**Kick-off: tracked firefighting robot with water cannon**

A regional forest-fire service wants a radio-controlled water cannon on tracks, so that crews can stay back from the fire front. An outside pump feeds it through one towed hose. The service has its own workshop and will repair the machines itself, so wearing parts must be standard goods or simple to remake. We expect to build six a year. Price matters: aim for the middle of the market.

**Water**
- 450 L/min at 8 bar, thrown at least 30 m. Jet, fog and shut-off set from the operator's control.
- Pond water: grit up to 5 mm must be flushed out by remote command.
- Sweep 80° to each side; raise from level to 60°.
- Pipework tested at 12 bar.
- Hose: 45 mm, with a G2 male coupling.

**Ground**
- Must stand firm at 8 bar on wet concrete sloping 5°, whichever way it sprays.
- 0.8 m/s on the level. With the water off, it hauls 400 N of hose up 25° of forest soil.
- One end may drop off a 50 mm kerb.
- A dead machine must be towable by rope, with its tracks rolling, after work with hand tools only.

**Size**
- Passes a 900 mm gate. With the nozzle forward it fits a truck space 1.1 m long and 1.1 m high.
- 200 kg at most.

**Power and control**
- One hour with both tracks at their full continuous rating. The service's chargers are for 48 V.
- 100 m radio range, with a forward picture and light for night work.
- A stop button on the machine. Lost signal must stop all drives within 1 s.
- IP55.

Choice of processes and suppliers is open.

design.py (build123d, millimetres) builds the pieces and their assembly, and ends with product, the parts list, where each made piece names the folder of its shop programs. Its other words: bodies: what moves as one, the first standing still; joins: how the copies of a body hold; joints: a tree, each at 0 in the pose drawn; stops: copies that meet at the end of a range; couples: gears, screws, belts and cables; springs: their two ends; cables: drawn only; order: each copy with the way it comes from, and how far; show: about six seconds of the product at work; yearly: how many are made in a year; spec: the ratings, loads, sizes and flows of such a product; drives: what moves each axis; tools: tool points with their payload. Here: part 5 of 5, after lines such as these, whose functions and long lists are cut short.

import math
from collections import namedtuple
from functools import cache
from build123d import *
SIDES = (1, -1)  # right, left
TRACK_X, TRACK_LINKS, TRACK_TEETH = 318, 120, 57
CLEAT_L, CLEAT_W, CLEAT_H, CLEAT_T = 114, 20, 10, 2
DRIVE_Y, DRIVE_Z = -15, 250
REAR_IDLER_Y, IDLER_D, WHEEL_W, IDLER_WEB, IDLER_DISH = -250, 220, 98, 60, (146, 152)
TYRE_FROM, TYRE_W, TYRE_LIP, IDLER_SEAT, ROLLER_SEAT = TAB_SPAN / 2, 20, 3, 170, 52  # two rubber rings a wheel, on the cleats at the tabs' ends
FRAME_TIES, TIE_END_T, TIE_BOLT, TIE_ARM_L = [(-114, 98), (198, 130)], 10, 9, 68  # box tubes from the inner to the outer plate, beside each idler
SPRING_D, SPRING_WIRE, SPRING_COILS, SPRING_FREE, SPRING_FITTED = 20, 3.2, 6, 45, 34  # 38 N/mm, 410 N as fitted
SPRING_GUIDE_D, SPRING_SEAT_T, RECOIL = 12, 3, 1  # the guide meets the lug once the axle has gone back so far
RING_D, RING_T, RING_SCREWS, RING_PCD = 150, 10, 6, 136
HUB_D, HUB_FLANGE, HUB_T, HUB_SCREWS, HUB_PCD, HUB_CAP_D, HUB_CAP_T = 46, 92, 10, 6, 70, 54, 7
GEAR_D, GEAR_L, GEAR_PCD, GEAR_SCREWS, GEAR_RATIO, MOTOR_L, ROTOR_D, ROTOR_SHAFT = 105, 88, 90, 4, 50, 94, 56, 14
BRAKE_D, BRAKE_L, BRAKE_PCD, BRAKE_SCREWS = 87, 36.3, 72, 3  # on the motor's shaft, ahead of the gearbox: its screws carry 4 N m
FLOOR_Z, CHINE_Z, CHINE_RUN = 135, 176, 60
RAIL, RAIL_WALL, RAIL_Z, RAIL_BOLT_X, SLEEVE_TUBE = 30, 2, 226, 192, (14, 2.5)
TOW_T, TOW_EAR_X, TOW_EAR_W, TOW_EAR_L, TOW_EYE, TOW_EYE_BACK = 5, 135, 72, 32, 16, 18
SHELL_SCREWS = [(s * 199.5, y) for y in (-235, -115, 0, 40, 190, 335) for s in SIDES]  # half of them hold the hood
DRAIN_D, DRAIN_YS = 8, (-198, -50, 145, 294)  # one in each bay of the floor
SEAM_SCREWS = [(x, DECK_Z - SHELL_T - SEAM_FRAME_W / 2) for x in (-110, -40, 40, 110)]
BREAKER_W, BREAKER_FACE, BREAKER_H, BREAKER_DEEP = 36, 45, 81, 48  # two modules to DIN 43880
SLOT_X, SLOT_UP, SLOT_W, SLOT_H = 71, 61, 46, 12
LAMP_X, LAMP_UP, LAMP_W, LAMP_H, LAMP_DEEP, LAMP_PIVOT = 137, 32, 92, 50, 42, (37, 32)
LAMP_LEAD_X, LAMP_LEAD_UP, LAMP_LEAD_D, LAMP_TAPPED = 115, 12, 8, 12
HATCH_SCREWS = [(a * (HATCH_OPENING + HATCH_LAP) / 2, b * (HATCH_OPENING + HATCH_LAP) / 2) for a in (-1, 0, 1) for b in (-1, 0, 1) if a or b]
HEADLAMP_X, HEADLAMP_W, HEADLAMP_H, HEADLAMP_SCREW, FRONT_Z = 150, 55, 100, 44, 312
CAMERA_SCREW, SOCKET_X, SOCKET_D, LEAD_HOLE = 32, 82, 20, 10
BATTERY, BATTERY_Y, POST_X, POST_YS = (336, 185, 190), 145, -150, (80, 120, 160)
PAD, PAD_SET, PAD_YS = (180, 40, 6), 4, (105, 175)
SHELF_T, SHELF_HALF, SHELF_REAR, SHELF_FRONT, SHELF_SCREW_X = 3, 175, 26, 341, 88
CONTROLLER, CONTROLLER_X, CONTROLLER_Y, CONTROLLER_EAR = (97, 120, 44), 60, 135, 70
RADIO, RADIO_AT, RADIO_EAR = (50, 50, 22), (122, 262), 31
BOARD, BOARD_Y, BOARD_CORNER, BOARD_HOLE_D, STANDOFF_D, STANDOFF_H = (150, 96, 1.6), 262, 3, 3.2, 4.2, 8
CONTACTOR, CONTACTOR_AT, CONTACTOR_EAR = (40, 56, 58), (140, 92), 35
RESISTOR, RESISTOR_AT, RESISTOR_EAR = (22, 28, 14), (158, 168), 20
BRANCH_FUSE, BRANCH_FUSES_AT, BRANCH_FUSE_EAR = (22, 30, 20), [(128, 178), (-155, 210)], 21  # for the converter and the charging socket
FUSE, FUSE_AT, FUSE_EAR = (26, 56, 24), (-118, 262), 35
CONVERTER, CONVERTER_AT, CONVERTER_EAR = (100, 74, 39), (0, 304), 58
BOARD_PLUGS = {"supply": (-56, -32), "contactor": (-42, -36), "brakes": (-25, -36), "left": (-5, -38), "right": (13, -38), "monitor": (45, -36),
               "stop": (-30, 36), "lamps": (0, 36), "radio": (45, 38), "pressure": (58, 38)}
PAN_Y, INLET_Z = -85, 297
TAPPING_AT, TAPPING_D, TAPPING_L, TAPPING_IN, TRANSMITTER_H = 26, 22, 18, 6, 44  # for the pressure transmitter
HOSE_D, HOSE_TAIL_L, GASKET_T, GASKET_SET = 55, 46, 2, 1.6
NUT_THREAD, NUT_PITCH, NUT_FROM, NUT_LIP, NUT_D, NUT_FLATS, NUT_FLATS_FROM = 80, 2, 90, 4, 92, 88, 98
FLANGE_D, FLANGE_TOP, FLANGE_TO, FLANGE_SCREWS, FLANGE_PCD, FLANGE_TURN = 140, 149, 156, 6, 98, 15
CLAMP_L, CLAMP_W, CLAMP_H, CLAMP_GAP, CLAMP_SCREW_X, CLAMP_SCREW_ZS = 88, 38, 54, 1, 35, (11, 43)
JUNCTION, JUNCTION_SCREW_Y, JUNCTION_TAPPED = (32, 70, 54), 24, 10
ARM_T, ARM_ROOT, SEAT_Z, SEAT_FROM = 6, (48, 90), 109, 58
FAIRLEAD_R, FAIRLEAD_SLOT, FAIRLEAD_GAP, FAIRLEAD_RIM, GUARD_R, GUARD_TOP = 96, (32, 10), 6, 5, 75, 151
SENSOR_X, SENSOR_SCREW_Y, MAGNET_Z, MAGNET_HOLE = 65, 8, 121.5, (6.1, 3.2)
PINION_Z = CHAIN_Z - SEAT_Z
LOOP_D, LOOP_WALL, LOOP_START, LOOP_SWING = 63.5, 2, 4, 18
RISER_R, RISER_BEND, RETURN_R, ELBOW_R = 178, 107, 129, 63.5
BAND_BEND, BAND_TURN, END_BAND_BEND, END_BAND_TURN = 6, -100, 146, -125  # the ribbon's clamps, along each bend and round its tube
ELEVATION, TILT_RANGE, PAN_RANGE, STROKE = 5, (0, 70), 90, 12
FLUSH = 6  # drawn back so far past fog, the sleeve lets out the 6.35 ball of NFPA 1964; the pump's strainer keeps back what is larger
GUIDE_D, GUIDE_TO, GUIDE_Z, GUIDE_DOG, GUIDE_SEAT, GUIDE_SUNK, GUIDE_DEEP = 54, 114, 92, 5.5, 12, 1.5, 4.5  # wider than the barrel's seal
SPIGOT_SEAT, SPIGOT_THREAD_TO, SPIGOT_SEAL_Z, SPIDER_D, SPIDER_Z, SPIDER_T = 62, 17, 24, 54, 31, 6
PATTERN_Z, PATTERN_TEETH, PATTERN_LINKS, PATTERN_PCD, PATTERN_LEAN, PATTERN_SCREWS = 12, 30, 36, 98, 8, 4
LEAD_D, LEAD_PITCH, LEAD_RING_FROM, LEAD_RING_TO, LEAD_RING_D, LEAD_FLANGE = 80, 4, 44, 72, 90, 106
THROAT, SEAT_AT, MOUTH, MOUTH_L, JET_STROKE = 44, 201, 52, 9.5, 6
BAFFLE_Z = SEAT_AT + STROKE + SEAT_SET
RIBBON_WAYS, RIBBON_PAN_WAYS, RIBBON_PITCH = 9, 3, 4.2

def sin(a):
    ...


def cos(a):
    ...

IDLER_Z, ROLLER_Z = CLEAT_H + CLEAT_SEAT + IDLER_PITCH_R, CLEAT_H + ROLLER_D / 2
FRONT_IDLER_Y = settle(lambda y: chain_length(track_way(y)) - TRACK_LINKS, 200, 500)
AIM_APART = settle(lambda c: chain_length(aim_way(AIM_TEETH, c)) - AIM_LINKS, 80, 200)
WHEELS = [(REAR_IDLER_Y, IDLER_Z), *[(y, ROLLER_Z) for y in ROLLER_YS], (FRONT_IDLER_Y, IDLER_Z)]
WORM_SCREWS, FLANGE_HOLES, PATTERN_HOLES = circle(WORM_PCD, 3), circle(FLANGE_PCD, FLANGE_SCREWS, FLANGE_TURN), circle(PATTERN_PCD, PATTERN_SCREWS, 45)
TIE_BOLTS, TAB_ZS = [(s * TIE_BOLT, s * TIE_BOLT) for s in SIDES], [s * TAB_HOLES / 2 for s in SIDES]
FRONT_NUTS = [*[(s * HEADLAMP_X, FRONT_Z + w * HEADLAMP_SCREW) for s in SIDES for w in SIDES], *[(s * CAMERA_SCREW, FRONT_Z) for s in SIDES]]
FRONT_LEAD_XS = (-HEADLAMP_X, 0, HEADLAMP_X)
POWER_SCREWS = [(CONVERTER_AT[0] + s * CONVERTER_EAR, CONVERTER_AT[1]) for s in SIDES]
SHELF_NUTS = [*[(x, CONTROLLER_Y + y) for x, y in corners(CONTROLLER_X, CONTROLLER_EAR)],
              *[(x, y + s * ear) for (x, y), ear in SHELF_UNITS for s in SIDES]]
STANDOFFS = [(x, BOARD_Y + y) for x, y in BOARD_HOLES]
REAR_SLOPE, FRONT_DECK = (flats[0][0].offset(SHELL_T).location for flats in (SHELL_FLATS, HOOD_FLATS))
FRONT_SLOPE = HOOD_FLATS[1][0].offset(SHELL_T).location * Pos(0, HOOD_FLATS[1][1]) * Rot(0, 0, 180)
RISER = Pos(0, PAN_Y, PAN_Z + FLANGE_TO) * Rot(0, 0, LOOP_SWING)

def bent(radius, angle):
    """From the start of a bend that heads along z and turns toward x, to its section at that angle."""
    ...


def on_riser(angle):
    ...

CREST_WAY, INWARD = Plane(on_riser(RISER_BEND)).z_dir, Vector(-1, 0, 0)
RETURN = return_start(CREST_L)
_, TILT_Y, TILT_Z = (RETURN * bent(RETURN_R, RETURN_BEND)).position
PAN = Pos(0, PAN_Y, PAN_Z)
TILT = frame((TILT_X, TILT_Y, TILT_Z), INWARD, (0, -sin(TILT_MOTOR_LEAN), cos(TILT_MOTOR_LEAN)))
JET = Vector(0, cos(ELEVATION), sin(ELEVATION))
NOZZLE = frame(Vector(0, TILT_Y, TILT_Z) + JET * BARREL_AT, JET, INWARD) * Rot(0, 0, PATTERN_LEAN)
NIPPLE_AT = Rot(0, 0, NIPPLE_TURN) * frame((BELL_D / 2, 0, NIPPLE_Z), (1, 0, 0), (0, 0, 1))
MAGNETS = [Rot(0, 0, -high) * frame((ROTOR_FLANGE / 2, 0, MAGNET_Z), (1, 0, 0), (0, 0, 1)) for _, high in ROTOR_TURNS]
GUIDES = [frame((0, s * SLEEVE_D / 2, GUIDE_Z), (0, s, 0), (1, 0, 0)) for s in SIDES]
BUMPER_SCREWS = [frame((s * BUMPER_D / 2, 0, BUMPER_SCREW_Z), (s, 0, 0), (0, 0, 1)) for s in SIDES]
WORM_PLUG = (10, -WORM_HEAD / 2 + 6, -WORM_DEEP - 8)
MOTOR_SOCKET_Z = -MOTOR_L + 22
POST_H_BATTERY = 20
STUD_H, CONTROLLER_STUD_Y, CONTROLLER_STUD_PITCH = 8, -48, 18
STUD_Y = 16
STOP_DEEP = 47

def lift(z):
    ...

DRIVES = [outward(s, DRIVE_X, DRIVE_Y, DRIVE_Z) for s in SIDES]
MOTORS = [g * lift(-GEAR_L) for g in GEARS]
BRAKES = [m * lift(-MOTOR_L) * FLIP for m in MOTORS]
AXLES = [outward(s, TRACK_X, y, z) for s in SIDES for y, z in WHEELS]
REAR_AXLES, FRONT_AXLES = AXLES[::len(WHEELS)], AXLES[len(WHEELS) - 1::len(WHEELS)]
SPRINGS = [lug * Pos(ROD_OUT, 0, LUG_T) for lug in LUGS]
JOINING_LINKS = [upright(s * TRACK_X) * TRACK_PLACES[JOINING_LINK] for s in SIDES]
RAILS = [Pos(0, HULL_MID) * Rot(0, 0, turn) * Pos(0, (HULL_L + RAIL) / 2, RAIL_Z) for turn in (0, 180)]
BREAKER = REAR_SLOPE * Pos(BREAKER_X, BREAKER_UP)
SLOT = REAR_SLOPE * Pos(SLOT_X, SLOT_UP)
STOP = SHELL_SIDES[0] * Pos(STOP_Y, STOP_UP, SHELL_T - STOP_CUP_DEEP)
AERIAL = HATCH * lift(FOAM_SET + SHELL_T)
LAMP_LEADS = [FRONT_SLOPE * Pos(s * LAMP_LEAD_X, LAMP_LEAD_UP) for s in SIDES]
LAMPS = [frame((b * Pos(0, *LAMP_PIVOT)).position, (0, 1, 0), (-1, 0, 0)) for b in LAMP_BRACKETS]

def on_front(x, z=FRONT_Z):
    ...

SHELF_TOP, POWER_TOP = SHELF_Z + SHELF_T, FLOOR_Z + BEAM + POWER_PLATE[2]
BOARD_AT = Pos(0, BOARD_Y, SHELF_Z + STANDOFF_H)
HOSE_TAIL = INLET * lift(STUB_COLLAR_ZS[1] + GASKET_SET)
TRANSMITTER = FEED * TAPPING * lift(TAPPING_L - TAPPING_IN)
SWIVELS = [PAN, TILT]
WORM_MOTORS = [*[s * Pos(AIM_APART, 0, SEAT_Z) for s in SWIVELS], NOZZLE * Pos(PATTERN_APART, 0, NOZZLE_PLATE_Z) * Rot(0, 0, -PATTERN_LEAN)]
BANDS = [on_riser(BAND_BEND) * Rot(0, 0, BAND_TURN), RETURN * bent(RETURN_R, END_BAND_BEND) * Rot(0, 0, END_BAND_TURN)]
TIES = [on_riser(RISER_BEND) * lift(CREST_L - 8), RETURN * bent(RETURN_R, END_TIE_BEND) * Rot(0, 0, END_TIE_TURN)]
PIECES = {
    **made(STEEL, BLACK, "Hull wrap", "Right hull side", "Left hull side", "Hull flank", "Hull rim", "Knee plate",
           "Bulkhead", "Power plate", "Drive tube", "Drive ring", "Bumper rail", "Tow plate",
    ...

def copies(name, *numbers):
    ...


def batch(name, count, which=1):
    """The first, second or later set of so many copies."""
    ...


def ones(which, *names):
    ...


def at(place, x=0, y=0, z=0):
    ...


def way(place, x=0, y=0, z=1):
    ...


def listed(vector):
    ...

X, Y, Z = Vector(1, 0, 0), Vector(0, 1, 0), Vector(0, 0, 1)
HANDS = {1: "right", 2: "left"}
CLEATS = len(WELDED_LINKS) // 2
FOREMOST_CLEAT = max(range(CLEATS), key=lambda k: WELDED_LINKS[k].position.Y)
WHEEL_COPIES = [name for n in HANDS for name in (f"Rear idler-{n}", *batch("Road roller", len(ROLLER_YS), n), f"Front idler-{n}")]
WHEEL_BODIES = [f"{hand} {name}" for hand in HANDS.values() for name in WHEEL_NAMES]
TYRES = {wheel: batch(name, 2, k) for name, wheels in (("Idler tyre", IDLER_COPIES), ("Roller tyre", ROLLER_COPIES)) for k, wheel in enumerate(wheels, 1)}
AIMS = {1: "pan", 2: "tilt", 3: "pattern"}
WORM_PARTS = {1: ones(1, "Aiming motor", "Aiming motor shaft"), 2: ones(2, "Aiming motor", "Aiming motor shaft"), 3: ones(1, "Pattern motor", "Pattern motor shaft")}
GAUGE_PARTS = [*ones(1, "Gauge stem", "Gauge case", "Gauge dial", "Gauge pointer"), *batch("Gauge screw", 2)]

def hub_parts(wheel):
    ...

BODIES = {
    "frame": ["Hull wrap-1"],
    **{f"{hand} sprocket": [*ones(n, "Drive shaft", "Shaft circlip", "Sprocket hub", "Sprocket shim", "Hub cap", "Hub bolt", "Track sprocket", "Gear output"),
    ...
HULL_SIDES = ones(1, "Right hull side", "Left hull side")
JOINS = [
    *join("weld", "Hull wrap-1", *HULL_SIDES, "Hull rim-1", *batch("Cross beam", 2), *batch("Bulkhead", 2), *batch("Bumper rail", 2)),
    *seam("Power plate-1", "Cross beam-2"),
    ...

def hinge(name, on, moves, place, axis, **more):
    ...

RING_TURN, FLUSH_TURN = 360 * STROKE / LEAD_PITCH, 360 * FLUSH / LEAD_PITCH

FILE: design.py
JOINTS = [
    *[hinge(f"{hand} track", "frame", f"{hand} sprocket", DRIVES[n - 1], -X) for n, hand in HANDS.items()],
    *[hinge(f"{hand} motor", "frame", f"{hand} rotor", MOTORS[n - 1], -X) for n, hand in HANDS.items()],
    *[{"name": f"{hand} take-up", "type": "slide", "on": "frame", "moves": f"{hand} take-up", "at": listed(axle.position), "axis": listed(Y), "range": [-RECOIL, 0]}
      for hand, axle in zip(HANDS.values(), FRONT_AXLES)],
    *[hinge(body, body.replace("front idler", "take-up") if axle in FRONT_AXLES else "frame", body, axle, -X) for body, axle in zip(WHEEL_BODIES, AXLES)],
    hinge("pan", "frame", "loop", PAN * lift(NUT_FROM), Z, range=[-PAN_RANGE, PAN_RANGE]),
    hinge("tilt", "loop", "nozzle", TILT * lift(NUT_FROM), X, range=[a - ELEVATION for a in TILT_RANGE]),
    hinge("pattern", "nozzle", "ring", NOZZLE * lift(PATTERN_Z), -JET, range=[-FLUSH_TURN, RING_TURN]),
    {"name": "sleeve", "type": "slide", "on": "nozzle", "moves": "sleeve", "at": listed(at(NOZZLE, z=GUIDE_Z)), "axis": listed(JET), "range": [-FLUSH, STROKE]},
    *[hinge(f"{aim} motor", on, f"{aim} pinion", place, axis) for aim, on, place, axis in zip(AIMS.values(), ("frame", "loop", "nozzle"), WORM_MOTORS, (Z, X, -JET))],
]

COUPLES = [
    *[{"follows": f"{hand} motor", "drive": f"{hand} track", "ratio": GEAR_RATIO, "between": ones(n, "Motor rotor", "Gear output"), "unit": True}
      for n, hand in HANDS.items()],
    # Idlers and rollers have no teeth: their tyres roll on the backs of the cleats, beside the chain
    *[{"follows": body, "drive": f"{hand} track", "between": [TYRES[wheel][0], f"Track sprocket-{n}"], "belt": f"Track chain-{n}"}
      for n, hand in HANDS.items() for body, wheel in zip(WHEEL_BODIES, WHEEL_COPIES) if body.startswith(hand)],
    *[{"follows": f"{AIMS[n]} motor", "drive": AIMS[n], "between": ones(n, "Pinion", "Aiming sprocket"), "belt": f"Aiming chain-{n}"} for n in (1, 2)],
    {"follows": "pattern motor", "drive": "pattern", "between": ["Pinion-3", "Pattern sprocket-1"], "belt": "Pattern chain-1"},
    {"follows": "sleeve", "drive": "pattern", "ratio": LEAD_PITCH / 360, "between": ones(1, "Pattern sleeve", "Pattern ring")},
]

# Tracks: 2.4 N m x 50 x 0.92 at 3000 rpm. Pan and tilt: 15 N m x 3.2 x 0.94 at 12 rpm, tilt slowed to 10 degrees a second. Pattern: 6 N m x 3 x 0.94 at 60 rpm.
# The monitor's peaks are at the board's current limits: 3.6 A for pan and tilt, 5.3 A for the pattern. Its three motors have no brake: their worms lock themselves
AXIS_DRIVES = [
    *[{"joint": f"{hand} track", "by": ones(n, "Motor stator", "Motor rotor"), "rated": 110, "peak": 220, "speed": 360, "brake": True} for n, hand in HANDS.items()],
    *[{"joint": AIMS[n], "by": WORM_PARTS[n], "rated": rated, "peak": peak, "speed": speed, "brake": True}
      for n, rated, peak, speed in ((1, 45, 80, 22), (2, 45, 80, 10), (3, 17, 20, 120))],
]


# ---------------------------------------------------------------- order of assembly

def put(parts, towards, travel):
    return {"put": [parts] if isinstance(parts, str) else parts, "from": listed(towards), "travel": travel}


def wind(part):
    return {"put": [part], "in_place": "wound"}


def group(name, first, *steps):
    return {"group": name, "steps": [{"put": [first]}, *steps]}


def hull_steps():
    steps = [{"put": ["Hull wrap-1"]}, put(batch("Front nut", len(FRONT_NUTS)), -Y, 10), put(batch("Cross beam", 2), Z, 260), put(HULL_SIDES, Z, 260),
             *[group(f"bulkhead {n}", f"Bulkhead-{n}", put(copies("Bulkhead nut", 3 - n, 5 - n), -Z, 10)) for n in (1, 2)],
             put("Power plate-1", Z, 220), put("@bulkhead 1", Z, 260), put("@bulkhead 2", Z, 260),
             put(batch("Hull flank", 2), Z, 130), put("Hull rim-1", Z, 30)]
    for n, out in zip(HANDS, (X, -X)):
        steps += [put(f"Drive tube-{n}", out, 90), put(f"Drive ring-{n}", out, 30), put(batch("Track post", 2, n), out, 40),
                  put(batch("Knee plate", 4, n), out, 90), put(batch("Tie arm", 2, n), out, 40),
                  put(f"Track plate-{n}", out, 30), put(f"Tension lug-{n}", Y, 30), put(batch("Frame tie", 2, n), out, 30), put(batch("Tie end", 2, n), out, 30)]
    for n, out in enumerate((Y, -Y), 1):
        steps += [put(f"Bumper rail-{n}", out, 40), put(f"Crush sleeve-{2 * n - 1}", out.cross(Z), 40), put(f"Crush sleeve-{2 * n}", Z.cross(out), 40),
                  put(f"Tow plate-{n}", out, 70), put(batch("Tow bolt", 2, n), Z, 60), put(batch("Tow nut", 2, n), -Z, 20)]
    return steps


def feed_steps():
    return [put(batch("Drain valve", len(DRAIN_YS)), -Z, 10), put("Converter-1", Z, 220), put(batch("Power screw", len(POWER_SCREWS)), Z, 220),
            group("feed", "Feed pipe-1", put("Inlet nipple-1", -Y, 30), put("Feed flange-1", Z, 30), put("Transmitter boss-1", Z, 20)),
            {"put": ["@feed"], "path": [[0, 60, 0], [0, 0, 150]]}, put("Pressure transmitter-1", Z, 60),
            put("Inlet nut-1", -Y, 50), group("inlet", "Inlet coupling-1", put("Inlet stub-1", -Y, 60), put("Inlet gasket-1", -Y, 40)), put("@inlet", -Y, 50), put("Hose tail-1", -Y, 40)]


def drive_steps(n, out):
    bearings = [ones(k, "Drive bearing inner", "Drive bearing outer") for k in (2 * n - 1, 2 * n)]
    shaft, motor, cartridge = f"{HANDS[n]} shaft", f"{HANDS[n]} gear motor", f"{HANDS[n]} drive"
    return [group(shaft, f"Drive shaft-{n}", put(bearings[1], -out, 100), put(f"Bearing spacer-{n}", -out, 90), put(bearings[0], -out, 70),
                  put(f"Shaft circlip-{n}", -out, 50), put(f"Key-{2 * n - 1}", Z, 20)),
            {"group": motor, "steps": [{"put": ones(n, "Gear case", "Gear output", "Motor stator", "Motor rotor")}, put(batch("Gear dowel", 2, n), out, 20)]},
            group(cartridge, f"Bearing housing-{n}", put(f"Shaft seal-{n}", out, 20), put(f"Housing seal-{n}", -out, 30),
                  put("@" + shaft, -out, 110), put("@" + motor, -out, 50),
                  put([*batch("Sealing ring", GEAR_SCREWS, n), *batch("Sealing lip", GEAR_SCREWS, n)], out, 30), put(batch("Gear screw", GEAR_SCREWS, n), out, 60),
                  put(ones(n, "Brake body", "Brake disc"), -out, 30), put(batch("Brake screw", BRAKE_SCREWS, n), -out, 50)),
            put("@" + cartridge, out, 270), put(batch("Housing screw", RING_SCREWS, n), out, 30), put(f"Key-{2 * n}", Z, 20),
            put(f"Sprocket hub-{n}", out, 50), put(f"Sprocket shim-{n}", out, 30), put(f"Track sprocket-{n}", out, 30),
            put(batch("Sprocket screw", HUB_SCREWS, n), out, 30), put(f"Hub cap-{n}", out, 20), put(f"Hub bolt-{n}", out, 35)]


def wheel_steps(n, out):
    steps, count = [], len(WHEELS)
    for k in range((n - 1) * count + 1, n * count + 1):
        wheel, (inboard, outboard) = WHEEL_COPIES[k - 1], (ones(b, "Wheel bearing inner", "Wheel bearing outer") for b in (2 * k - 1, 2 * k))
        hub = [put(parts, out, 80) for parts in (hub_parts(wheel)[:1], hub_parts(wheel)[1:]) if parts]
        steps += [group(WHEEL_BODIES[k - 1] + " set", wheel, *hub, put(TYRES[wheel][0], -out, 30), put(TYRES[wheel][1], out, 30), put(inboard, -out, 40), put(outboard, out, 40),
                        put(f"Wheel circlip-{2 * k - 1}", -out, 30), put(f"Wheel circlip-{2 * k}", out, 30),
                        put(f"Axle-{k}", -out, 120), put(f"Axle sleeve-{k}", out, 40)),
                  put(f"@{WHEEL_BODIES[k - 1]} set", out, 130)]
    steps += [group(f"{HANDS[n]} outer plate", f"Track plate-{n + 2}", put(f"Tension lug-{n + 2}", Y, 30)), put(f"@{HANDS[n]} outer plate", out, 30),
              put(batch("Tie bolt", len(FRAME_TIES) * len(TIE_BOLTS), n), out, 30)]
    for k, side in ((n, -out), (n + 2, out)):
        steps += [put(batch("Axle bolt", count - 1, k), side, 30), put(f"Tension block-{k}", side, 20), put(f"Front axle bolt-{k}", side, 40),
                  *[put(part, Y, 60) for part in ones(k, "Tension screw", "Tension spring", "Spring guide", "Tension nut")]]
    return steps


def track_steps(n, out):
    """The cleats are welded to the open chain on the bench, along the front and rear edges of its tabs. With the tension nuts let off,
    the band is laid round its wheels and closed with the joining link, whose own cleat is bolted on last."""
    outside = way(JOINING_LINKS[n - 1], 0, -1, 0)
    return [group(f"{HANDS[n]} band", f"Track chain-{n}", put(batch("Cleat", CLEATS, n), out, CLEAT_L)), wind(f"@{HANDS[n]} band"),
            *[{"put": [f"Joining {part}-{n}"], "path": [listed(side * 20), listed(outside * 60)]} for part, side in (("link", -X), ("plate", X), ("clip", X))],
            put(f"Joining cleat-{n}", outside, 20), {"put": batch("Cleat screw", 2, n), "path": [listed(outside * -30), listed(out * 100)]},
            put(batch("Cleat nut", 2, n), outside, 15)]


def electric_steps():
    return [put(batch("Hull grommet", len(FRONT_LEAD_XS)), -Y, 10), put(["Camera-1"], Y, 20), *[put(ones(n, "Headlamp", "Headlamp lens"), Y, 20) for n in HANDS],
            put(batch("Front screw", len(FRONT_NUTS)), Y, 20),
            put("Charge socket-1", Y, 30), put("Charge socket nut-1", -Y, 25), put(batch("Battery pad", 2), Z, 250), put("Battery-1", Z, 250),
            group("shelf", "Shelf-1", put(batch("Shelf nut", len(SHELF_NUTS)), -Z, 10),
                  put(batch("Standoff", len(STANDOFFS)), -Z, 15), put(batch("Battery pad", 2, 2), -Z, 10)),
            put("@shelf", Z, 60), put(batch("Shelf screw", 4), Z, 50),
            put([*batch("Motor controller", 2), *batch("Branch fuse", 2), *ones(1, "Radio", "Fuse holder", "Contactor", "Precharge resistor", "Control board")], Z, 60),
            put([*batch("Unit screw", len(SHELF_NUTS)), *batch("Board screw", len(STANDOFFS))], Z, 60)]


def shell_steps():
    """The breaker gets its leads on the bench. These lie forward under the bridge, and are made fast on the open shelf once the shell is down."""
    rear = way(REAR_SLOPE)
    return [put("Monitor bridge-1", Z, 100), put(batch("Bridge screw", 4), Z, 20), put("Shell gasket-1", Z, 100), put(batch("Shell spacer", len(SHELL_SCREWS)), Z, 10),
            group("seam frame", "Seam frame-1", put(batch("Seam nut", len(SEAM_SCREWS)), -Y, 10)),
            group("shell", "Shell foot-1", put("Shell top-1", Z, 30), put("Lid ring-1", rear, 30), put("Shell side-1", X, 30), put("Shell side-2", -X, 30), put("@seam frame", Y, 20),
                  put("Seam gasket-1", Y, 10), put(batch("Seam spacer", len(SEAM_SCREWS)), Y, 10), put("Breaker gasket-1", -rear, 10),
                  put(ones(1, "Breaker", "Breaker lever"), -rear, 40), put(batch("Breaker spacer", 2), -rear, 20), put("Breaker strap-1", -rear, 20),
                  put(batch("Breaker screw", 2), rear, 65), put("Lid gasket-1", rear, 30), put("Breaker lid-1", rear, 40), put("Ribbon grommet-1", rear, 10)),
            put("@shell", Z, 120), put(batch("Shell screw", len(SHELL_SCREWS) // 2), Z, 20)]

def hood_steps():
    """The leads of lamps and stop button are plugged in, and the seam's screws driven, through the hatch."""
    front, deck, side = way(FRONT_SLOPE), way(FRONT_DECK), way(STOP)
    steps = [put("Hood top-1", Z, 30), put("@stop side", X, 30), put("Hood side-1", -X, 30), put("Seam frame-2", -Y, 20),
             put(batch("Hatch nut", len(HATCH_SCREWS)), -deck, 10), put(batch("Lead grommet", 2), front, 10),
             put(batch("Lamp bracket", 2), front, 20), put(batch("Lamp bolt", 2), front, 25), put(batch("Lamp nut", 2), -front, 20),
             put(ones(1, "Stop button body", "Stop button head"), side, 30), put("Stop button nut-1", -side, 20), put("Stop button contacts-1", -side, 20)]
    for n in HANDS:
        steps += [put(ones(n, "Work lamp", "Work lamp lens"), Y, 60), put(f"Lamp screw-{2 * n - 1}", -X, 15), put(f"Lamp screw-{2 * n}", X, 15)]
    return [group("stop side", "Right hood side-1", put("Stop cup-1", side, 20)), group("hood", "Hood foot-1", *steps), {"put": ["@hood"], "path": [[0, 2, 0], [0, 0, 120]]},
            {"put": batch("Seam screw", len(SEAM_SCREWS)), "path": [[0, 70, 0], [0, 0, 60]]}, put(batch("Shell screw", len(SHELL_SCREWS) // 2, 2), Z, 20),
            put("Hatch gasket-1", deck, 40), put(batch("Hatch spacer", len(HATCH_SCREWS)), deck, 10),
            group("hatch", "Hatch-1", put("Aerial-1", deck, 20), put("Aerial nut-1", -deck, 20)),
            put("@hatch", deck, 40), put(batch("Hatch screw", len(HATCH_SCREWS)), deck, 20)]


def swivel_steps(n):
    """The rotor goes into its body; then the sprocket and the next pipe go on."""
    up, name = way(SWIVELS[n - 1]), AIMS[n] + " rotor"
    inner, outer = (ones(k, "Swivel bearing inner", "Swivel bearing outer") for k in (2 * n - 1, 2 * n))
    return [group(name, f"Swivel rotor-{n}", put(f"Home magnet-{n}", way(SWIVELS[n - 1] * MAGNETS[n - 1]), 10),
                  put(batch("End stop screw", 2, n), -up, 15), put(f"Swivel nut-{n}", -up, 65),
                  put(outer, -up, 60), put(ones(n, "Inner spacer", "Outer spacer"), -up, 50),
                  put(inner, -up, 40), put(f"Rotor nut-{n}", -up, 30), put(f"Swivel seal-{2 * n}", -up, 20), put(f"Swivel seal-{2 * n - 1}", -up, 20)),
            put("@" + name, up, 60), put(f"Grease nipple-{n}", way(SWIVELS[n - 1] * NIPPLE_AT), 15), put(f"Aiming sprocket-{n}", up, 25), put(f"Flange seal-{n}", up, 15)]


def flange_bolt_steps(n):
    """The pipe bends over some of them: they come in from the side."""
    place = SWIVELS[n - 1]
    return [{"put": [bolt], "path": [listed(way(place, z=31)), listed(way(place, x, y, 0))]}
            for bolt, (x, y) in zip(batch("Flange bolt", FLANGE_SCREWS, n), FLANGE_HOLES)]


def aiming_steps(n):
    place, name = SWIVELS[n - 1], AIMS[n] + " drive"
    along, across, up = way(place, 1, 0, 0), way(place, 0, 1, 0), way(place)
    return [group(name, f"Motor arm-{n}", put(f"Arm cheek-{n}", across, 20), put(WORM_PARTS[n], -up, 45), put(batch("Motor screw", 3, n), up, 20),
                  put(f"Home sensor-{n}", up, 15), put(batch("Sensor screw", 2, n), up, 15),
                  put(f"Pinion-{n}", up, 30), put(f"Pinion screw-{n}", across, 15)),
            put(f"Neck dowel-{2 * n - 1}", across, 15), put(f"Neck dowel-{2 * n}", -across, 15),
            put(f"Neck clamp-{2 * n - 1}", across, 45), put(f"Neck clamp-{2 * n}", -across, 45), put("@" + name, along, 95), put(batch("Clamp screw", 4, n), -across, 105),
            put(batch("Clamp nut", 4, n), across, 15), put(f"Junction box-{n}", -along, 15), put(batch("Junction screw", 2, n), -along, 40), wind(f"Aiming chain-{n}")]


def monitor_steps():
    return [group("base", "Monitor plate-1", put("Monitor foot-1", Z, 40), put("Swivel body-1", Z, 20), put("Foot seal-1", -Z, 15)), put("@base", Z, 40),
            put([*batch("Base bolt", 4), *batch("Deck bolt", 4)], Z, 30), *swivel_steps(1),
            group("loop", "Loop riser-1", put("Pipe flange-1", -Z, 20), put("Loop return-1", CREST_WAY, 20),
                  put("Loop end-1", -X, 20), put("Swivel body-2", -X, 20), put("Gauge boss-1", Z, 25)),
            put("@loop", Z, 30), *flange_bolt_steps(1), *aiming_steps(1), put("Ribbon guide-1", -Y, 30), put(batch("Ribbon guide screw", 2), -Y, 15),
            put(GAUGE_PARTS, Z, 20), {"put": batch("Hose clamp", 2), "in_place": "opened"}, {"put": batch("Cable tie", 2), "in_place": "tied"},
            *[put(f"Hose clamp screw-{k}", way(place, 0, -1, 0), 15) for k, place in enumerate(BANDS, 1)], *swivel_steps(2),
            group("outlet", "Elbow-1", put("Pipe flange-2", X, 20), put("Outlet spigot-1", JET, 20), put("Nozzle plate-1", JET, 50)),
            put("@outlet", -X, 30), *flange_bolt_steps(2), *aiming_steps(2)]


def nozzle_steps():
    """Stem and barrel are tightened by their flats before the sleeve covers them."""
    return [group("ring", "Pattern ring-1", put("Pattern sprocket-1", -JET, 20), put(batch("Ring screw", PATTERN_SCREWS), JET, 20)),
            group("stem", "Baffle stem-1", put("Nozzle spider-1", -JET, 30), put("Baffle nut-1", -JET, 20)),
            group("head", "Nozzle barrel-1", put("@ring", -JET, 80), put("Thrust washer-1", -JET, 15), put("Barrel circlip-1", -JET, 15), put("@stem", -JET, 210)),
            put("Spigot seal-1", JET, 15), put("@head", JET, 45), put("Barrel seal-1", JET, 70), put("Pattern sleeve-1", JET, 165),
            *[put(f"Guide screw-{k}", way(NOZZLE * place), 20) for k, place in enumerate(GUIDES, 1)], put("Nozzle bumper-1", JET, 55),
            *[put(f"Bumper screw-{k}", way(NOZZLE * place), 15) for k, place in enumerate(BUMPER_SCREWS, 1)],
            group("baffle", "Baffle-1", put("Baffle seat-1", -JET, 30), put("Baffle cone-1", -JET, 30)), put("@baffle", JET, 40),
            put(WORM_PARTS[3], -JET, 50), put(batch("Motor screw", 3, 3), JET, 20), put("Pinion-3", JET, 30),
            put("Pinion screw-3", way(WORM_MOTORS[2], 0, 1, 0), 15), wind("Pattern chain-1")]


ORDER = [*hull_steps(), *feed_steps(), *[step for n, out in zip(HANDS, (X, -X)) for step in (*drive_steps(n, out), *wheel_steps(n, out), *track_steps(n, out))],
         *electric_steps(), *shell_steps(), *hood_steps(), *monitor_steps(), *nozzle_steps()]

# ---------------------------------------------------------------- cables

def rounded(radius, *points):
    """(point, direction) along straight runs through these corners, each rounded to the radius or as far as its runs allow."""
    spots = [Vector(p) for p in points]
    runs = [b - a for a, b in zip(spots, spots[1:])]
    ways = [run.normalized() for run in runs]
    wants = [0, *[radius * sin(a.get_angle(b) / 2) / cos(a.get_angle(b) / 2) for a, b in zip(ways, ways[1:])], 0]
    shares = [min(1, run.length / (a + b + 1e-9)) for run, a, b in zip(runs, wants, wants[1:])]
    stops = [(spots[0], ways[0])]
    for k in range(1, len(runs)):
        cut = wants[k] * min(shares[k - 1], shares[k])
        stops += [(spots[k] - ways[k - 1] * cut, ways[k - 1]), (spots[k] + ways[k] * cut, ways[k])]
    stops.append((spots[-1], ways[-1]))
    return [stop for stop, before in zip(stops, [None] + stops) if before is None or (stop[0] - before[0]).length > 0.5]


def flowing(*points):
    """(point, direction) along a smooth curve through these points."""
    return [(p, ((after - p).normalized() + (p - before).normalized()).normalized()) for before, p, after in zip(points, points[1:], points[2:])]


def cable(d, finish, **stretches):
    return {"d": d, "finish": finish, "through": [[body, listed(p), listed(heading)] for body, stops in stretches.items() for p, heading in stops]}


def lead(d, finish, *points, on="frame"):
    return cable(d, finish, **{on: rounded(4 * d, *points)})


def plug(name, x=0, z=0):
    return at(BOARD_AT, BOARD_PLUGS[name][0] + x, BOARD_PLUGS[name][1], BOARD[2] + z)


def from_plug(name, x=0, high=55):
    return plug(name, x), plug(name, x, high)


def stud(side, k):
    """Where a ring lug leaves stud k of a motor controller (plus, minus, U, V, W), and a point on its way aft."""
    here = Vector(side * CONTROLLER_X + (k - 2) * CONTROLLER_STUD_PITCH, CONTROLLER_Y + CONTROLLER_STUD_Y - 6, SHELF_TOP + CONTROLLER[2] + STUD_H - 3)
    return here, here - Y * 30


def pole(side, end):
    """A terminal at the top (1) or foot (-1) of the breaker, and a point before it."""
    return [at(BREAKER, side * BREAKER_W / 4, end * (BREAKER_H / 2 + out), -34) for out in (0, 12)]


PLUS, MINUS, GREY, SHEATH, MOTOR_LEAD = "red PVC", "black PVC", "#b9b9b6 plastic", "black rubber", "#7c2620 plastic"
LUG_Z, FUSE_Z = SHELF_TOP + CONTACTOR[2] + STUD_H / 2, SHELF_TOP + FUSE[2] + STUD_H / 2
POST_TOP = FLOOR_Z + PAD_SET + BATTERY[2] + POST_H_BATTERY
FUSE_IN, FUSE_OUT = (Vector(FUSE_AT[0], FUSE_AT[1] + s * STUD_Y, FUSE_Z) for s in (-1, 1))
LINE_IN, LINE_OUT = (Vector(CONTACTOR_AT[0], CONTACTOR_AT[1] + s * STUD_Y, LUG_Z) for s in SIDES)
CONVERTER_FUSE, CHARGE_FUSE = (Vector(x, y, SHELF_TOP + BRANCH_FUSE[2]) for x, y in BRANCH_FUSES_AT)
RESISTOR_TOP, WAY_DOWN = Vector(*RESISTOR_AT, SHELF_TOP + RESISTOR[2]), SHELF_FRONT + 13
CONVERTER_IN, CONVERTER_OUT = (Vector(CONVERTER_AT[0] + s * CONVERTER[0] / 2, CONVERTER_AT[1], POWER_TOP + 18) for s in SIDES)
SOCKET_Z = DRIVE_Z + GEAR_D / 2 - 6
MOTOR_SOCKET_X, BRAKE_X = at(MOTORS[0], z=MOTOR_SOCKET_Z).X, at(BRAKES[0], z=24).X

POWER_CABLES = [
    lead(7, PLUS, (POST_X, POST_YS[1], POST_TOP), (POST_X, POST_YS[1], 385), (-128, 165, 385), FUSE_IN - Y * 40, FUSE_IN - Y * 7),
    lead(7, PLUS, FUSE_OUT + Z * 4, FUSE_OUT + Z * 62, (FUSE_AT[0], 20, 438), (FUSE_AT[0], -120, 448), *pole(-1, 1)[::-1]),
    lead(7, MINUS, (POST_X, POST_YS[0], POST_TOP), (POST_X, POST_YS[0], 424), (-106, 30, 424), (-106, -120, 448), *pole(1, 1)[::-1]),
    lead(7, PLUS, *pole(-1, -1), (-118, -205, 320), (-100, -130, 355), (-92, -25, 428), (60, 40, 432), LINE_IN + Z * 36, LINE_IN + Z * 4),
    lead(7, PLUS, LINE_OUT - Y * 7, (130, -5, 398), (-96, -5, 392), *stud(-1, 0)[::-1]),
    lead(7, PLUS, LINE_OUT - X * 7, (105, 66, 400), (70, 14, 398), (24, 14, 388), *stud(1, 0)[::-1]),
    lead(7, MINUS, *pole(1, -1), (-100, -205, 320), (-80, -130, 355), (-78, -40, 382), *stud(-1, 1)[::-1]),
    lead(7, MINUS, stud(-1, 1)[0] + Vector(0, 6, 3), stud(-1, 1)[0] + Vector(0, 6, 36), stud(1, 1)[0] + Vector(0, 6, 36), stud(1, 1)[0] + Vector(0, 6, 3)),
    *[lead(3, PLUS, end + X * 7, end + X * out, RESISTOR_TOP + Vector(0, y, 48), RESISTOR_TOP + Y * y) for end, out, y in ((LINE_IN, 20, -10), (LINE_OUT, 28, 10))],
    lead(4, PLUS, LINE_IN + Y * 7, CONVERTER_FUSE + Vector(0, -9, 42), CONVERTER_FUSE - Y * 9),
    lead(4, PLUS, CONVERTER_FUSE + Y * 9, CONVERTER_FUSE + Vector(0, 9, 26), (156, 230, 372), (160, 320, 350), (160, WAY_DOWN, 350), (164, WAY_DOWN, 250),
         CONVERTER_IN + Vector(80, -8, 0), CONVERTER_IN - Y * 8),
    lead(4, MINUS, stud(1, 1)[0] + Y * 12, stud(1, 1)[0] + Vector(0, 45, 3), (150, 222, 388), (166, 320, 350), (166, WAY_DOWN, 350), (169, WAY_DOWN, 250),
         CONVERTER_IN + Vector(80, 8, 0), CONVERTER_IN + Y * 8),
    lead(7, SHEATH, CONVERTER_OUT, CONVERTER_OUT - X * 40, (-60, WAY_DOWN, 260), (-58, WAY_DOWN, 352), (-58, 300, 395), *from_plug("supply", high=60)[::-1]),
    lead(6, SHEATH, at(on_front(SOCKET_X), z=-18), at(on_front(SOCKET_X), z=-40), (-60, 300, 300), (POST_X - 15, 318, 280), (POST_X - 15, WAY_DOWN, 295),
         (POST_X - 15, WAY_DOWN, 352), (POST_X, 300, 390), CHARGE_FUSE + Vector(0, 9, 34), CHARGE_FUSE + Y * 9),
    lead(6, SHEATH, CHARGE_FUSE - Y * 9, CHARGE_FUSE + Vector(0, -9, 44), (POST_X, POST_YS[2], 400), (POST_X, POST_YS[2], POST_TOP)),
    *[lead(5, colour, *stud(s, k), (s * MOTOR_SOCKET_X + 6 * (k - 3), 10, 375), (s * MOTOR_SOCKET_X + 6 * (k - 3), DRIVE_Y - 8, 360),
           (s * MOTOR_SOCKET_X + 6 * (k - 3), DRIVE_Y - 8, SOCKET_Z))
      for s in SIDES for k, colour in ((2, "yellow PVC"), (3, "green PVC"), (4, "blue PVC"))],
]

CONTROLLER_REAR, CONTROLLER_FRONT = (CONTROLLER_Y + s * CONTROLLER[1] / 2 for s in (-1, 1))
RADIO_TOP = Vector(*RADIO_AT, SHELF_TOP + RADIO[2])

SIGNAL_CABLES = [
    *[lead(4, GREY, (s * MOTOR_SOCKET_X, DRIVE_Y + 10, SOCKET_Z), (s * MOTOR_SOCKET_X, DRIVE_Y + 10, 350), (s * (CONTROLLER_X + 28), 40, 350),
           (s * (CONTROLLER_X + 28), CONTROLLER_REAR, 350)) for s in SIDES],
    *[lead(4, GREY, *from_plug(hand, high=62), *[(s * (CONTROLLER_X - 44), CONTROLLER_FRONT - 15, SHELF_TOP + CONTROLLER[2] + up) for up in (26, 0)])
      for s, hand in zip(SIDES, HANDS.values())],
    *[lead(4, SHEATH, *from_plug("brakes", 2 * s, 48), (3 * s, 195, 388), (3 * s, 60, 372), (s * BRAKE_X, DRIVE_Y, 345), (s * BRAKE_X, DRIVE_Y, DRIVE_Z + BRAKE_D / 2))
      for s in SIDES],
    lead(4, SHEATH, *from_plug("contactor", high=56), (100, 165, 394), (CONTACTOR_AT[0] - 8, 145, 378), (CONTACTOR_AT[0] - 8, CONTACTOR_AT[1] + CONTACTOR[1] / 2, 378)),
    lead(5, SHEATH, *from_plug("stop", high=75), RADIO_TOP + Vector(-15, 15, 58), RADIO_TOP + Vector(-15, 15, 0)),
    lead(5, SHEATH, RADIO_TOP + Vector(-15, -15, 0), RADIO_TOP + Vector(-15, -15, 45), (80, 262, 404), at(STOP, z=-STOP_DEEP - 30), at(STOP, z=-STOP_DEEP)),
    lead(4, GREY, *from_plug("pressure", high=85), (10, 60, 440), (50, -20, 392), (50, -170, 398), at(TRANSMITTER, z=TRANSMITTER_H + 20), at(TRANSMITTER, z=TRANSMITTER_H)),
    *[lead(5, SHEATH, *from_plug("lamps", -2 * s, 30), (-70 * s, 290, 378), at(grommet, z=-32), at(grommet, z=22), at(lamp, s * (LAMP_LEAD_X - LAMP_X), -LAMP_H / 2, 0))
      for s, grommet, lamp in zip(SIDES, LAMP_LEADS, LAMPS)],
    *[lead(4, SHEATH, *from_plug("lamps", s * 6, 30), (s * 70, 325, 357), (s * 100, WAY_DOWN, 350), (s * 110, WAY_DOWN, 312), (s * 130, 330, 300),
           at(on_front(s * HEADLAMP_X), z=-28), at(on_front(s * HEADLAMP_X))) for s in SIDES],
    lead(4, GREY, *from_plug("radio", high=40), RADIO_TOP + Vector(-15, 0, 26), RADIO_TOP - X * 15),
    lead(3, SHEATH, RADIO_TOP - Y * 15, RADIO_TOP + Vector(0, -15, 55), at(AERIAL, z=-40), at(AERIAL, z=-14)),
    lead(4, SHEATH, RADIO_TOP + Vector(15, 10, 0), RADIO_TOP + Vector(15, 10, 22), (58, 326, 372), (45, WAY_DOWN, 356),
         (35, WAY_DOWN, 312), (20, 330, 300), at(on_front(0), z=-28), at(on_front(0))),
]


def strands(count, first=0):
    return [(first + k - (count - 1) / 2) * RIBBON_PITCH for k in range(count)]


def beside(offset, *corners):
    """The corners of one strand of the ribbon, from its middle line: (point, the way across it)."""
    return [Vector(p) + Vector(across).normalized() * offset for p, across in corners]


def on_loop(place, angle, offset):
    r = LOOP_D / 2 + RIBBON_PITCH / 2 + (0.25 if place in (*BANDS, *TIES) else 1)
    return at(place * Rot(0, 0, angle + math.degrees(offset / r)), r)


RIBBON_TRUNK = [(plug("monitor"), X), (plug("monitor", z=67), X), ((SLOT_X, 60, 410), X), (at(SLOT, z=-24), X), (at(SLOT, z=40), X),
                ((56, -238, 490), (1, 0.2, -0.2)), ((82, -185, 508), (1, -0.2, -0.2))]
RIBBON_WRAP = [(BANDS[0], 0), *[(on_riser(a), turn) for a, turn in ((18, -75), (32, -48), (48, -28), (66, -14), (84, -5), (97, -2), (RISER_BEND, 0))],
               (TIES[0], 0),
               *[(RETURN * bent(RETURN_R, a), turn) for a, turn in ((20, -18), (40, -8), (60, -8), (80, -18), (100, -48), (118, -80), (132, -105))], (TIES[1], 0), (BANDS[1], 0),
               (RETURN * bent(RETURN_R, END_BAND_BEND + 3), END_BAND_TURN - 3)]
UPPER_WAYS = RIBBON_WAYS - RIBBON_PAN_WAYS


def upper_strand(trunk, own):
    """Through the slot, slack in a bight for the pan, up through its guide, then along the loop to the tilt joint's box."""
    rise = RISER * Rot(0, 0, BAND_TURN)
    bight = beside(own, ((84, -158, 548), (1, -0.3, 0)), ((36, -165, 556), (0, -1, -0.3)), ((8, -170, 500), (-0.6, -1, -0.3)), ((-30, -170, 530), (-1, -0.2, 0)))
    over = [at(rise, FAIRLEAD_R, -own, -75), at(rise, FAIRLEAD_R + 2, -own, 20), on_loop(rise * lift(-2), 0, -own), on_loop(BANDS[0], 0, -own)]
    wrap = [on_loop(place, turn, -own) for place, turn in RIBBON_WRAP]
    box = [at(TILT, -CLAMP_L / 2 - out, own, z) for out, z in ((3, -17), (12, 0), (14, 10))]
    stops = rounded(30, *beside(trunk, *RIBBON_TRUNK), *bight, *over)
    return cable(RIBBON_PITCH, GREY, frame=stops[:-3], loop=stops[-3:] + flowing(*wrap, *box))


def pan_strand(trunk, own):
    end = beside(own, ((92, -140, 528), (1, 0, -1)), ((92, -22, 545), -Z), ((-64, -22, 545), -Z), ((-64, PAN_Y + JUNCTION[1] / 2, 545), -Z))
    return cable(RIBBON_PITCH, GREY, frame=rounded(30, *beside(trunk, *RIBBON_TRUNK), *end))


TRUNK = strands(RIBBON_WAYS)
BOX_X, BOX_Y = -CLAMP_L / 2 - JUNCTION[0] / 2, JUNCTION[1] / 2
PLUG_X, PLUG_Y, PLUG_Z = AIM_APART + WORM_PLUG[0], WORM_PLUG[1], SEAT_Z + WORM_PLUG[2]
MOTOR_WAY = [(BOX_X, BOX_Y, 8), (BOX_X, 78, 6), (44, 76, -4), (80, -6, 2), (PLUG_X, PLUG_Y, 22), (PLUG_X, PLUG_Y, PLUG_Z)]
SENSOR_WAY = [(SENSOR_X, SENSOR_SCREW_Y + 4, SEAT_Z + ARM_T + 2), (SENSOR_X, 50, SEAT_Z + ARM_T + 2),
              (55, 54, 80), (0, 54, 48), (BOX_X + 8, 54, 48), (BOX_X + 8, BOX_Y, 48)]
PATTERN_WAY = rounded(32, at(TILT, BOX_X - 6, BOX_Y, 24), at(TILT, BOX_X - 6, 92, 24), at(TILT, -108, 105, 150), at(NOZZLE, 0, -62, -120), at(NOZZLE, 70, -48, -125),
                      at(WORM_MOTORS[2], *WORM_PLUG[:2], WORM_PLUG[2] - 45), at(WORM_MOTORS[2], *WORM_PLUG))

MONITOR_CABLES = [
    *[upper_strand(trunk, own) for trunk, own in zip(TRUNK, strands(UPPER_WAYS))],
    *[pan_strand(trunk, own) for trunk, own in zip(TRUNK[UPPER_WAYS:], strands(RIBBON_PAN_WAYS))],
    *[lead(d, finish, *[at(place, *p) for p in points], on=body)
      for place, body in zip(SWIVELS, ("frame", "loop")) for d, finish, points in ((8, MOTOR_LEAD, MOTOR_WAY), (3, SHEATH, SENSOR_WAY))],
    cable(8, MOTOR_LEAD, loop=PATTERN_WAY[:2], nozzle=PATTERN_WAY[-5:]),
]

HOSE = cable(HOSE_D, "#ececea fabric", frame=rounded(170, at(HOSE_TAIL, z=HOSE_TAIL_L), at(HOSE_TAIL, z=HOSE_TAIL_L + 110),
                                                     (140, -630, HOSE_D / 2), (75, -900, HOSE_D / 2), (-40, -1010, HOSE_D / 2)))

# Supply rails
#   48 V, 80 A: battery, 80 A fuse, 63 A breaker, contactor, both motor controllers (40 A peak each), on 16 mm2.
#     470 ohm across the contactor charge the controllers' capacitors; the board closes it 5 s after it wakes, and only then sets the controllers running.
#     The converter (behind the breaker) and the charging socket (at the battery's protection board) each have a 15 A fuse at the source.
#   24 V, 20 A: converter to the board's "supply" plug. Fuses on the board: drives 10 A, and behind it brakes and contactor 3 A; lamps 3 A; regulator 1 A.
#   5 V, 1 A: regulator on the board (42 V in at most), for the radio, the camera, the pressure transmitter and the monitor's Hall sensors. 3.3 V, 0.1 A: microcontroller and tilt sensor.
# Loads and inputs; on the board, plugs with unlike pin-outs differ in series or pin count
#   Track motors: three 6 mm2 phases and a Hall cable from each controller; speed and direction come from the board's "left" and "right" plugs.
#   Brakes (0.85 A each), contactor coil (0.25 A) and four lamps (1.75 A): a MOSFET on the board for each group, at the plugs of those names.
#   Pan and tilt motors (3.6 A peak) and pattern motor (5.3 A): a 40 milliohm H-bridge each, whose current the microcontroller reads and limits.
#     Their Hall pulses and the two home sensors go to it too. All run in the ribbon, two cores a strand, by the junction boxes.
#   Homing: pan turns left and tilt down, to the magnet at that end of the range. The pattern shuts on its rubber seat at half its current limit,
#     so that it has twice the torque to open again, and counts back to fog. On the flush command it runs on to just short of the collar, and returns.
#   Tilt sensor on the board, and pressure transmitter on the feed pipe at the "pressure" plug: the recoil is 48 N a bar, and steel cleats hold 0.45 on wet concrete.
#     Standing, the nozzle stays open to 8.5 bar on 5 degrees of slope, and to 5 bar on 10: that asks a friction of 0.33, with 1.8 against tipping.
#     Driving, with the hose in tow and 0.3 m/s2 at most, to 3 bar on 3 degrees: 0.40 and 2.2. Past these limits the tracks wait and the nozzle shuts.
#   Stop button and the radio's stop relay lie in series in the 24 V feed of contactor coil, brakes and H-bridges: either cuts every drive and lets the brakes close.
#     The relay opens on the stop button of the operator's transmitter, or after 0.5 s without signal. The pump stops the water.
#   Radio: supply and serial line from the "radio" plug; a coaxial lead to the aerial, and a lead to the camera.
CABLES = [*POWER_CABLES, *SIGNAL_CABLES, *MONITOR_CABLES, HOSE]

product = {
    "name": "Tracked firefighting robot",
    "yearly": 6,
    "pieces": PIECES,
    "bodies": BODIES,
    "joins": JOINS,
    "joints": JOINTS,
    "couples": COUPLES,
    "drives": AXIS_DRIVES,
    "stops": [*[{"joint": "sleeve", "at": end, "between": ones(1, "Pattern sleeve", stop)} for end, stop in ((-FLUSH, "Nozzle barrel"), (STROKE, "Baffle seat"))],
              *[{"joint": f"{hand} take-up", "at": end, "between": pair} for n, hand in HANDS.items()
                for end, pair in ((-RECOIL, ones(n, "Spring guide", "Tension lug")), (0, [TYRES[f"Front idler-{n}"][0], batch("Cleat", CLEATS, n)[FOREMOST_CLEAT]]))]],
    "springs": [{"copy": f"Tension spring-{k}", "from": ["frame", listed(at(SPRINGS[k - 1]))], "to": [f"{hand} take-up", listed(at(SPRINGS[k - 1], z=SPRING_FITTED))]}
                for n, hand in HANDS.items() for k in (n, n + 2)],
    "tools": [{"on": "Baffle-1", "at": listed(at(NOZZLE, z=BAFFLE_Z)), "payload_kg": 1}],  # the water in the nozzle; the jet's recoil passes through both axes
    "cables": CABLES,
    "order": ORDER,
    "show": [{"move": {"right track": 240, "left track": 240}, "seconds": 1.5},
             {"move": {"pan": 50, "tilt": 40}, "light": True, "seconds": 1.5},
             {"move": {"pan": -50, "pattern": RING_TURN * JET_STROKE / STROKE}, "seconds": 2},
             {"move": {"pan": 0, "tilt": 0, "pattern": 0}, "seconds": 1.5}],
    "spec": {"grams": 171600,
             "size": [None, None, 960], "volts": 48,
             "watts": 1900, "run_hours": 1,  # both track motors at their rating, with brakes and lamps on; about 2 hours towing the hose on level ground
             "ip": 55,  # with the breaker's lid screwed on
             "mates": [["Inlet coupling-1", "G2"]],
             "flows": [{"of": "water", "bar": 8, "in": listed(at(HOSE_TAIL, z=HOSE_TAIL_L - 5)), "out": listed(at(NOZZLE, MOUTH / 2 + 3, 0, BAFFLE_Z)),
                        "open": {"pattern": 0}, "shut": {"pattern": RING_TURN}, "bore": 6}],
             "loads": [{"on": "Nozzle barrel-1", "newtons": 400, "way": listed(-JET), "at": listed(at(NOZZLE, z=SPIDER_Z))},  # recoil
                       {"on": "Nozzle barrel-1", "newtons": 400, "way": listed(-Y.rotate(Axis.X, TILT_RANGE[1])), "at": [0, TILT_Y, TILT_Z]},  # recoil, fully raised
                       *[{"on": f"{end} idler-1", "newtons": 6000, "way": listed(Z), "at": [TRACK_X, y, IDLER_Z - IDLER_SEAT / 2]}
                         for end, y in (("Front", FRONT_IDLER_Y), ("Rear", REAR_IDLER_Y))],  # one end dropping off a step of 50
                       {"on": "Tow plate-2", "newtons": 1600, "way": listed(-Y),
                        "at": listed(at(RAILS[1], TOW_EAR_X, RAIL / 2 + TOW_EAR_L - TOW_EYE_BACK, -TOW_T / 2))},  # towed by one eye
                       {"on": "Hose tail-1", "newtons": 400, "way": listed(-Y), "at": listed(at(HOSE_TAIL, z=HOSE_TAIL_L))},  # drag of the hose
                       {"on": "Aiming motor-1", "newtons": 1235, "way": listed(-X.rotate(Axis.Z, -23)),
                        "at": listed(at(WORM_MOTORS[0], 8, 19, PINION_Z))},  # the pan chain's pull at the drive's peak
                       {"in": "Loop riser-1", "bar": 12}]},
}
